Customers running 300 mm plasma etch chambers swap the liner at every wet clean, and we want to sell them one. It's a perforated chamber liner: it surrounds the plasma and lets spent gas out round the chuck. Think 200 a year, under €2,500 each to make. We're a vacuum-parts machine shop with no qualified welder, and there's money for one expensive dedicated tool. It sees 1e-6 mbar, fluorocarbon, oxygen, chlorine and HBr plasma, and 20 to 120 °C, at times 100 K hotter than chamber and chuck. It returns RF current to the chamber and sheds 300 W into a ledge at 80 °C. I want 300 RF hours between cleans, under 5 kg, and no damage from a 200 N hand on its inner edge.

The chamber is fixed. The liner hangs on a ledge with its own RF gasket, between a 563 mm bore (edge chamfered 1 mm) and a 594 mm recess. The lid sits 6 mm above the ledge, relieved over the screws, and seals further out. The ledge has 18 M6 threads on 576 mm, the first in line with the wafer port, and 6 mm pins on that circle at -90°, 15° and 110° from the port (all angles clockwise, seen from above). The chuck is 376.8 mm across. Its support ring, 400 mm outside, lies 125 mm below the ledge, with ten M3 threads on 392 mm, the first at 18°. Washer, head and ceramic cap stack 3.15 mm and mustn't stand into the plasma.

The port is 336 mm wide, centred 62 mm below the ledge; wafer and blade sweep 25 mm of height. A 40 mm endpoint window at -90°, same level, needs 400 mm² of open area, and there's a pressure gauge at 180°, 33 mm down. Our two lifting handles have M5 threads. Pressure drop to the pump: 0.03 mbar at most, with 1,000 sccm of 200 g/mol gas. Keep plasma off the pump side.

The designer's answer:

**What the chamber asks of the liner**

The same vacuum acts on both sides, so there is no atmospheric load. The cases that size the liner are heat, growth against a colder chamber, gas flow, and a hand on the bench. Aluminium grows 23.6 µm per metre and kelvin. At 100 K the bolt circle's radius therefore grows 288 × 0.00236 = 0.68 mm, the inner screw circle's 0.46 mm, and the 125 mm between ledge and chuck ring 0.3 mm.

**One body between ledge and chuck**

1. **A cup with an outward flange and a perforated floor, in one piece.** A rolled wall welded to a flat screen needs the welder we lack. A separate bolted screen puts a joint into the RF path and gaps where gas and residue collect. One piece has neither.

2. **Aluminium 6061-T6.** The finished volume is about 1.61 million mm³, or 4.35 kg. In stainless steel it would be nearly 13 kg. Heat settles it too: 300 W along the 5 mm wall, with the wafer slot cut out, drops about 27 K in aluminium. Stainless conducts about a tenth as well.

3. **A 5 mm wall, 560 mm outside.** This leaves 1.5 mm to the chamber bore cold and about 0.8 mm hot. An 8 mm wall would add some 1.7 kg and break the 5 kg limit.

**Hanging hot without jamming**

4. **A 590 x 5 mm flange.** It clears the recess by 2 mm all round and the lid by 1 mm. The lid seals further out, so the flange has no groove. Its underside is left bare, flat to 0.1 mm, for the RF gasket and for heat.

5. **Eighteen 7.8 mm holes for the M6 screws.** Radial play is 0.9 mm, or 0.87 mm after oxide, against 0.68 mm of growth.

6. **Three radial slots, 6.15 x 8 mm, on the pins.** The flange can grow outward along all three and stays centred within about 0.1 mm. The uneven pin angles admit one position only, with the wafer slot at the port. A 1 mm lead-in on the seat side helps the pins enter.

7. **A rim that bolts to the chuck ring.** The bore is 380 mm, 1.6 mm clear of the chuck. Ten 4.5 mm holes give the M3 screws 0.75 mm of radial play. Counterbores 8.5 mm wide and 3.5 mm deep sink the 3.15 mm stack below the plasma face, leaving a 1.5 mm floor under each washer. Two 1 mm slits interrupt the rim so that it can expand when hotter than the wall. Each ends in a round screen hole.

**Letting gas out and holding plasma in**

8. **1,314 holes of 6.5 mm in a 5 mm screen.** Eight rows at 9.1 mm pitch fill the room between the chuck ring and the corner radius at the wall. The rows hold 144, 162 or 180 holes. With 180 throughout, the innermost webs would be 0.66 mm and the chamfers would consume them; as laid out, the thinnest web between screen holes is 2.16 mm.

   The open area is 1,314 × 33.2 = 43,600 mm². With 200 g/mol gas at 120 °C, conductance is 51 m/s × 0.0436 m² × 0.57 = 1.27 m³/s. The flow of 2.43 Pa·m³/s then drops 1.9 Pa, or 0.019 mbar. Half as many holes would miss the limit.

9. **Hole size is a compromise with cost.** Deep, narrow holes stop plasma best, and these are only 0.77 of their width deep. Holes of 4 mm would be 1.25 deep, but the same area takes about 3,470 of them. An 8 mm screen would use up the whole mass margin and raise the stress in decision 10 by 60%.

10. **The screen is also the spring.** Ledge and chuck ring both hold the liner, so the 0.3 mm of wall growth bends the screen over 79 mm. In solid plate that gives 3 × 69,000 × 5 × 0.3 / 79² = 50 MPa. If the first row's webs, 27% of the circumference, carried all of that moment, they would see about 185 MPa, against a yield near 240 MPa at 120 °C. Errors in the 125 mm height add to the 0.3 mm, and each heating repeats the stress. Height tolerance, fatigue and the pull on the M3 screws must be worked out before release.

**Openings for wafer, light and pressure**

11. **A wafer slot 336 x 29 mm, corners R6.** It matches the port's width and gives the 25 mm sweep 2 mm above and below. It needs no seal face.

12. **Nineteen 6 mm holes before the endpoint window.** One large opening would expose the window to plasma. A hexagon of seven holes gives only 198 mm²; the next full one, nineteen, gives 537 mm² and fits inside the 40 mm window. A single 6 mm hole serves the gauge.

**A surface that survives the plasma**

13. **Hard anodising, 50 to 60 µm, sealed.** It is cheaper than a sprayed ceramic coat and can be stripped and regrown. Oxide cracks on sharp edges, so the bore's plasma edge and both edges of the wafer slot have R0.8, and hole mouths facing the plasma have 0.4 mm chamfers. On the screen holes these are machined but not drawn. The slits' edges are still sharp in the model and need rounding too. Only the seat and the M5 threads are masked. Every hole goes through, so none is a blind pocket for gas or rinse water.

**Making 200 a year**

1. Die-forge a cup and heat treat it to T6. A solid disc of finished size weighs 96 kg; the forging needs roughly 23 kg. The die is our one expensive tool. A casting's pores would spoil oxide and vacuum.
2. Rough turn from both ends, leaving 1.5 mm, then stress relieve so the thin wall stays round.
3. Finish turn seat and wall in one chucking. The profile is open towards the flange, so that a boring bar reaches the whole inside.
4. On the five-axis mill, with the screen on a backing plate, cut all holes, slots and slits. The outer screen row's centres are 6.3 mm from the wall, so the drill needs a slim extension.
5. Turn it over on the gantry router, located by the pin slots, and chamfer the holes' exits with a ring supporting the rim.
6. Brush edges, mask, anodise, seal, and clean ultrasonically.

No bought parts go into the liner itself. Screws, washers, caps, pins and gasket belong to the chamber, and we have the handles.

**Fitting it**

1. Wipe the ledge and check its gasket.
2. Screw the handles into the two opposite M5 holes and lower the liner, screen first, onto the pins.
3. Remove the handles and check the gap round the chuck.
4. Tighten the flange screws crosswise, then the rim screws, and cap these.
5. Close the lid, pump down and try a wafer transfer.

**Check against the brief**

- Fit to ledge, lid, pins, chuck and ring: met at nominal sizes, cold and at 100 K difference. The flange screws then keep only 0.19 mm of play, which must also cover the 0.1 mm of centring and errors in the position of holes and threads. Tolerances for these have yet to be set.
- Mass under 5 kg: met, 4.35 kg; about 21 N on each handle.
- Wafer sweep of 25 mm: met, 29 mm.
- Window area of 400 mm²: met, 537 mm². Gauge opening: met, a 6 mm hole at 180°, 33 mm below the ledge.
- Screw caps not standing into the plasma: met, 0.35 mm below the face.
- Pressure drop of 0.03 mbar: met by calculation, 0.019 mbar.
- 120 °C with 300 W: to be tested. The wall's 27 K gives about 107 °C, before the drops in the screen and the seat joint and the detour round the wafer slot. Together these may add 13 K at most; work them out before the test.
- 200 N hand: to be tested. At a slit, if only two webs carry it, 200 × 15 / (2 × 2.44 × 5² / 6) = 148 MPa, against a yield near 275 MPa cold. The test must also show that the oxide doesn't crack.
- Plasma off the pump side: to be tested. The shallow holes should stop a thin edge plasma but may only weaken a dense one. If plasma gets through, the holes must be narrower and more numerous.
- RF return, vacuum, process gases and 300 RF hours: to be tested.
- €2,500 at 200 a year: not costed, so open until we have machining times and quotes for forging and anodising. The forged cup, fewer and larger holes, and anodising serve it.

The rim has two weak spots. Where a counterbore lines up with a screen hole the web is 1.5 mm, and 0.7 mm across the chamfered face. Between counterbore and bore only 0.55 mm of flat face is left. Oxide at both places needs inspecting at each clean. Both spots stay open until an anodised sample survives heating; if it cracks, the bore must shrink and the screen holes next to the counterbores must go.

design.py (build123d, millimetres) builds the pieces and their assembly, and ends with product, the parts list, where each made piece names the folder of its shop programs. Its other words: order: each copy with the way it comes from, and how far; part_of: the larger machine; yearly: how many are made in a year; spec: the ratings, loads, sizes and flows of such a product.

FILE: design.py
"""Perforated liner of a 300 mm plasma etch chamber, standing on its flange (in service it hangs from it)."""
from math import cos, degrees, radians, sin

from build123d import *


# Turned body
HEIGHT = 130
WALL_D = 560
WALL_T = 5
FLANGE_D = 590
FLANGE_T = 5
BORE_D = 380  # passes round the chuck
SCREEN_T = 5
ROOT_R = 1.5  # between wall and flange seat
COVE_R = 2.5  # between wall and screen, on the plasma side
LEAD_R = 1.5  # on the edges that go first into the chamber and over the chuck
FLANGE_EDGE_R = 0.5
EDGE_R = 0.8  # on edges in the plasma: hard oxide cracks on sharp ones
CHAMFER = 0.4  # at the mouths of holes, for the same reason

# Flange: the tool builder's pattern. All angles count from the middle of the wafer slot, +X.
# It lies wholly inside the vacuum; its end face is plain, with no seal groove
BOLT_CIRCLE = 576
BOLT_COUNT = 18  # evenly spaced
BOLT_D = 7.8  # M6 on ISO 7089 washers, with room for the 0.7 by which the radius grows in 100 K
PIN_SLOT_W, PIN_SLOT_L = 6.15, 8  # radial, on the chamber's ISO 2338 pins of 6: the flange grows and stays centred
PIN_ANGLES = [-90, 15, 110]  # uneven, so that the liner seats one way only
PIN_LEAD_IN = 1  # on the seat side
LIFT_THREAD = 5  # two opposite M5 holes for lifting handles
LIFT_ANGLES = [-50, 130]

# Screen: one sector of holes, repeated
HOLE_D = 6.5
FIRST_ROW_R = 205
ROW_PITCH = 9.1
SECTORS = 18
# from the bore outward: rows in the band, holes a row in one sector, stagger in pitches
BANDS = [(2, 8, 0), (3, 9, 0.5), (3, 10, 0)]

# Rim round the bore: anodised, so no earth contact. The screen flexes by the 0.3 that the hot wall lengthens.
# Its holes take the screws of a ring on the chuck: M3 button heads (ISO 7380) on washers (ISO 7089)
RIM_CIRCLE = 392
RIM_COUNT = 10
RIM_START = 180 / RIM_COUNT
RIM_HOLE_D = 4.5  # with room for the 0.5 by which the radius grows in 100 K
RIM_SEAT_D, RIM_SEAT_DEPTH = 8.5, 3.5  # sink washer, head and a ceramic cap of 1 below the plasma face
SLIT_W = 1  # from the bore into the first row, to relieve the hot rim
SLIT_COUNT = 2

# Openings in the wall
SLOT_W = 336  # the width of slit 300
SLOT_H = 29  # passes blade and wafer with their lift; lower than the 50 of slit 300
SLOT_R = 6
SLOT_Z = 67
PORT_HOLE_D = 6
WINDOW_COLUMNS = [3, 4, 5, 4, 3]  # hexagon of holes before the endpoint window, level with the slot
WINDOW_ANGLE = -90
WINDOW_PITCH = 8
GAUGE_ANGLE, GAUGE_Z = 180, 38  # one hole to the pressure gauge, opposite the slot

SLOT_HEADING = 52

WALL_R = WALL_D / 2
INSIDE_R = WALL_R - WALL_T
SCREEN_Z = HEIGHT - SCREEN_T

# Half section, corner by corner: r, z, rounding
SECTION = [
    (INSIDE_R, 0, EDGE_R),
    (FLANGE_D / 2, 0, FLANGE_EDGE_R),
    (FLANGE_D / 2, FLANGE_T, FLANGE_EDGE_R),
    (WALL_R, FLANGE_T, ROOT_R),
    (WALL_R, HEIGHT, LEAD_R),
    (BORE_D / 2, HEIGHT, LEAD_R),
    (BORE_D / 2, SCREEN_Z, EDGE_R),
    (INSIDE_R, SCREEN_Z, COVE_R),
]


def polar(radius, angle):
    return radius * cos(radians(angle)), radius * sin(radians(angle))


def screen_rows():
    """Radius, number of holes and first angle of each row of the screen."""
    rows = [(count * SECTORS, stagger) for n, count, stagger in BANDS for _ in range(n)]
    return [(FIRST_ROW_R + i * ROW_PITCH, count, stagger * 360 / count) for i, (count, stagger) in enumerate(rows)]


def sector_rows():
    """The holes (x, y) of one sector of the screen, row by row."""
    return [[polar(r, start + k * 360 / count) for k in range(count // SECTORS)] for r, count, start in screen_rows()]


def wall_holes():
    """The holes (angle, z) to the pressure gauge and before the endpoint window."""
    middle = len(WINDOW_COLUMNS) // 2
    step = degrees(WINDOW_PITCH * cos(radians(30)) / INSIDE_R)
    return [(GAUGE_ANGLE, GAUGE_Z)] + [
        (WINDOW_ANGLE + (i - middle) * step, SLOT_Z + (k - (count - 1) / 2) * WINDOW_PITCH)
        for i, count in enumerate(WINDOW_COLUMNS)
        for k in range(count)
    ]


def revolved(corners):
    """A body about Z, from the corners (r, z, rounding) of its half section."""
    with BuildPart() as body:
        with BuildSketch(Plane.XZ) as section:
            Polygon(*[(r, z) for r, z, _ in corners], align=None)
            for r, z, rounding in corners:
                if rounding:
                    fillet(section.vertices().sort_by_distance((r, z, 0))[0], rounding)
        revolve(axis=Axis.Z)
    return body.part


def chamfered_hole(diameter, length):
    """The room of a hole from z = 0 to length; its chamfers run out past both faces."""
    r, past = diameter / 2, CHAMFER / 2
    mouth = r + CHAMFER + past
    half = [(0, -past), (mouth, -past), (r, CHAMFER)]
    return revolved([(x, z, 0) for x, z in half] + [(x, length - z, 0) for x, z in reversed(half)])


def make_liner():
    bolt_hole = chamfered_hole(BOLT_D, FLANGE_T)
    wall_hole = chamfered_hole(PORT_HOLE_D, WALL_T)
    with BuildPart() as liner:
        # Flange, wall and screen
        add(revolved(SECTION))

        # Wafer slot, rounded on both faces of the wall
        with BuildSketch(Plane.YZ):
            with Locations((0, SLOT_Z)):
                RectangleRounded(SLOT_W, SLOT_H, SLOT_R)
        extrude(amount=FLANGE_D / 2, mode=Mode.SUBTRACT)
        wall = liner.faces().sort_by(SortBy.AREA)[-2:]
        fillet(wall.edges().filter_by_position(Axis.Z, SLOT_Z - SLOT_H, SLOT_Z + SLOT_H), EDGE_R)

        # Locating slots
        with BuildSketch():
            for angle in PIN_ANGLES:
                with Locations(polar(BOLT_CIRCLE / 2, angle)):
                    SlotOverall(PIN_SLOT_L, PIN_SLOT_W, rotation=angle)
        extrude(amount=FLANGE_T, mode=Mode.SUBTRACT)
        end_side, *_, seat_side = liner.edges(Select.LAST).group_by(Axis.Z)
        chamfer(seat_side, PIN_LEAD_IN)
        chamfer(end_side, CHAMFER)

        # Bolt holes and lifting threads
        with PolarLocations(BOLT_CIRCLE / 2, BOLT_COUNT):
            add(bolt_hole, mode=Mode.SUBTRACT)
        with Locations(*[(*polar(BOLT_CIRCLE / 2, angle), FLANGE_T) for angle in LIFT_ANGLES]):
            Hole(LIFT_THREAD / 2, FLANGE_T)

        # Gauge hole and endpoint window, square to the wall
        with Locations(*[Plane((*polar(INSIDE_R, angle), z), z_dir=(*polar(1, angle), 0)) for angle, z in wall_holes()]):
            add(wall_hole, mode=Mode.SUBTRACT)

        # Screw holes in the rim
        with Locations(Plane((0, 0, SCREEN_Z), x_dir=(1, 0, 0), z_dir=(0, 0, -1))):
            with PolarLocations(RIM_CIRCLE / 2, RIM_COUNT, RIM_START):
                CounterBoreHole(RIM_HOLE_D / 2, RIM_SEAT_D / 2, RIM_SEAT_DEPTH, SCREEN_T)
        chamfer(liner.edges(Select.LAST).group_by(Axis.Z)[0], CHAMFER)

        # Slits in the rim
        with BuildSketch(Plane.XY.offset(SCREEN_Z)):
            with PolarLocations(0, SLIT_COUNT):
                Rectangle(FIRST_ROW_R, SLIT_W, align=(Align.MIN, Align.CENTER))
        extrude(amount=SCREEN_T, mode=Mode.SUBTRACT)

        # Pumping holes; CHAMFER is machined at both mouths of each, but not drawn
        with Locations((0, 0, HEIGHT)), PolarLocations(0, SECTORS):
            with Locations(*[hole for row in sector_rows() for hole in row]):
                Hole(HOLE_D / 2, SCREEN_T)
    return liner.part


if __name__ == "__main__":
    liner = make_liner()
    assembly = Compound(children=[
        Location((0, 0, 0), (0, 0, SLOT_HEADING)) * liner,  # Liner-1
    ])

product = {
    "name": "Perforated etch chamber liner",
    "yearly": 200,
    "part_of": "plasma etch chamber for 300 mm wafers",
    # the black is undyed sulfuric hard anodising, and the flange seat is masked bare
    "pieces": {"Liner": {"folder": "liner", "material": "aluminium 6061-T6", "finish": "black anodised aluminium"}},
    "order": [{"put": ["Liner-1"]}],
    "spec": {
        "size": [FLANGE_D, FLANGE_D, HEIGHT],
        "grams": 4350,
        "mates": [
            ["Liner-1", f"PCD {BOLT_CIRCLE}"],
            ["Liner-1", f"PCD {RIM_CIRCLE}"],
            # lies in line with the chamber's slit 300 and has its width, but is lower and seals nothing
            ["Liner-1", "slit 300", [*polar(WALL_R, SLOT_HEADING), SLOT_Z], [*polar(1, SLOT_HEADING), 0]],
        ],
        "wafer": 300,
        "vacuum": ["Liner-1"],
        "wetted": ["Liner-1"],
        "meets": ["fluorocarbon plasma", "O2 plasma", "Cl2", "HBr"],
        "mbar": 1e-6,  # base pressure, on both sides of the wall; it etches at 0.01 to 0.3
        "range_c": [20, 120],
        "bake_c": 100,  # drying after a wet clean
        # a hand that leans on the rim at a slit
        "loads": [{"on": "Liner-1", "newtons": 200, "way": [0, 0, -1], "at": [*polar(RIM_CIRCLE / 2, SLOT_HEADING), HEIGHT]}],
    },
}
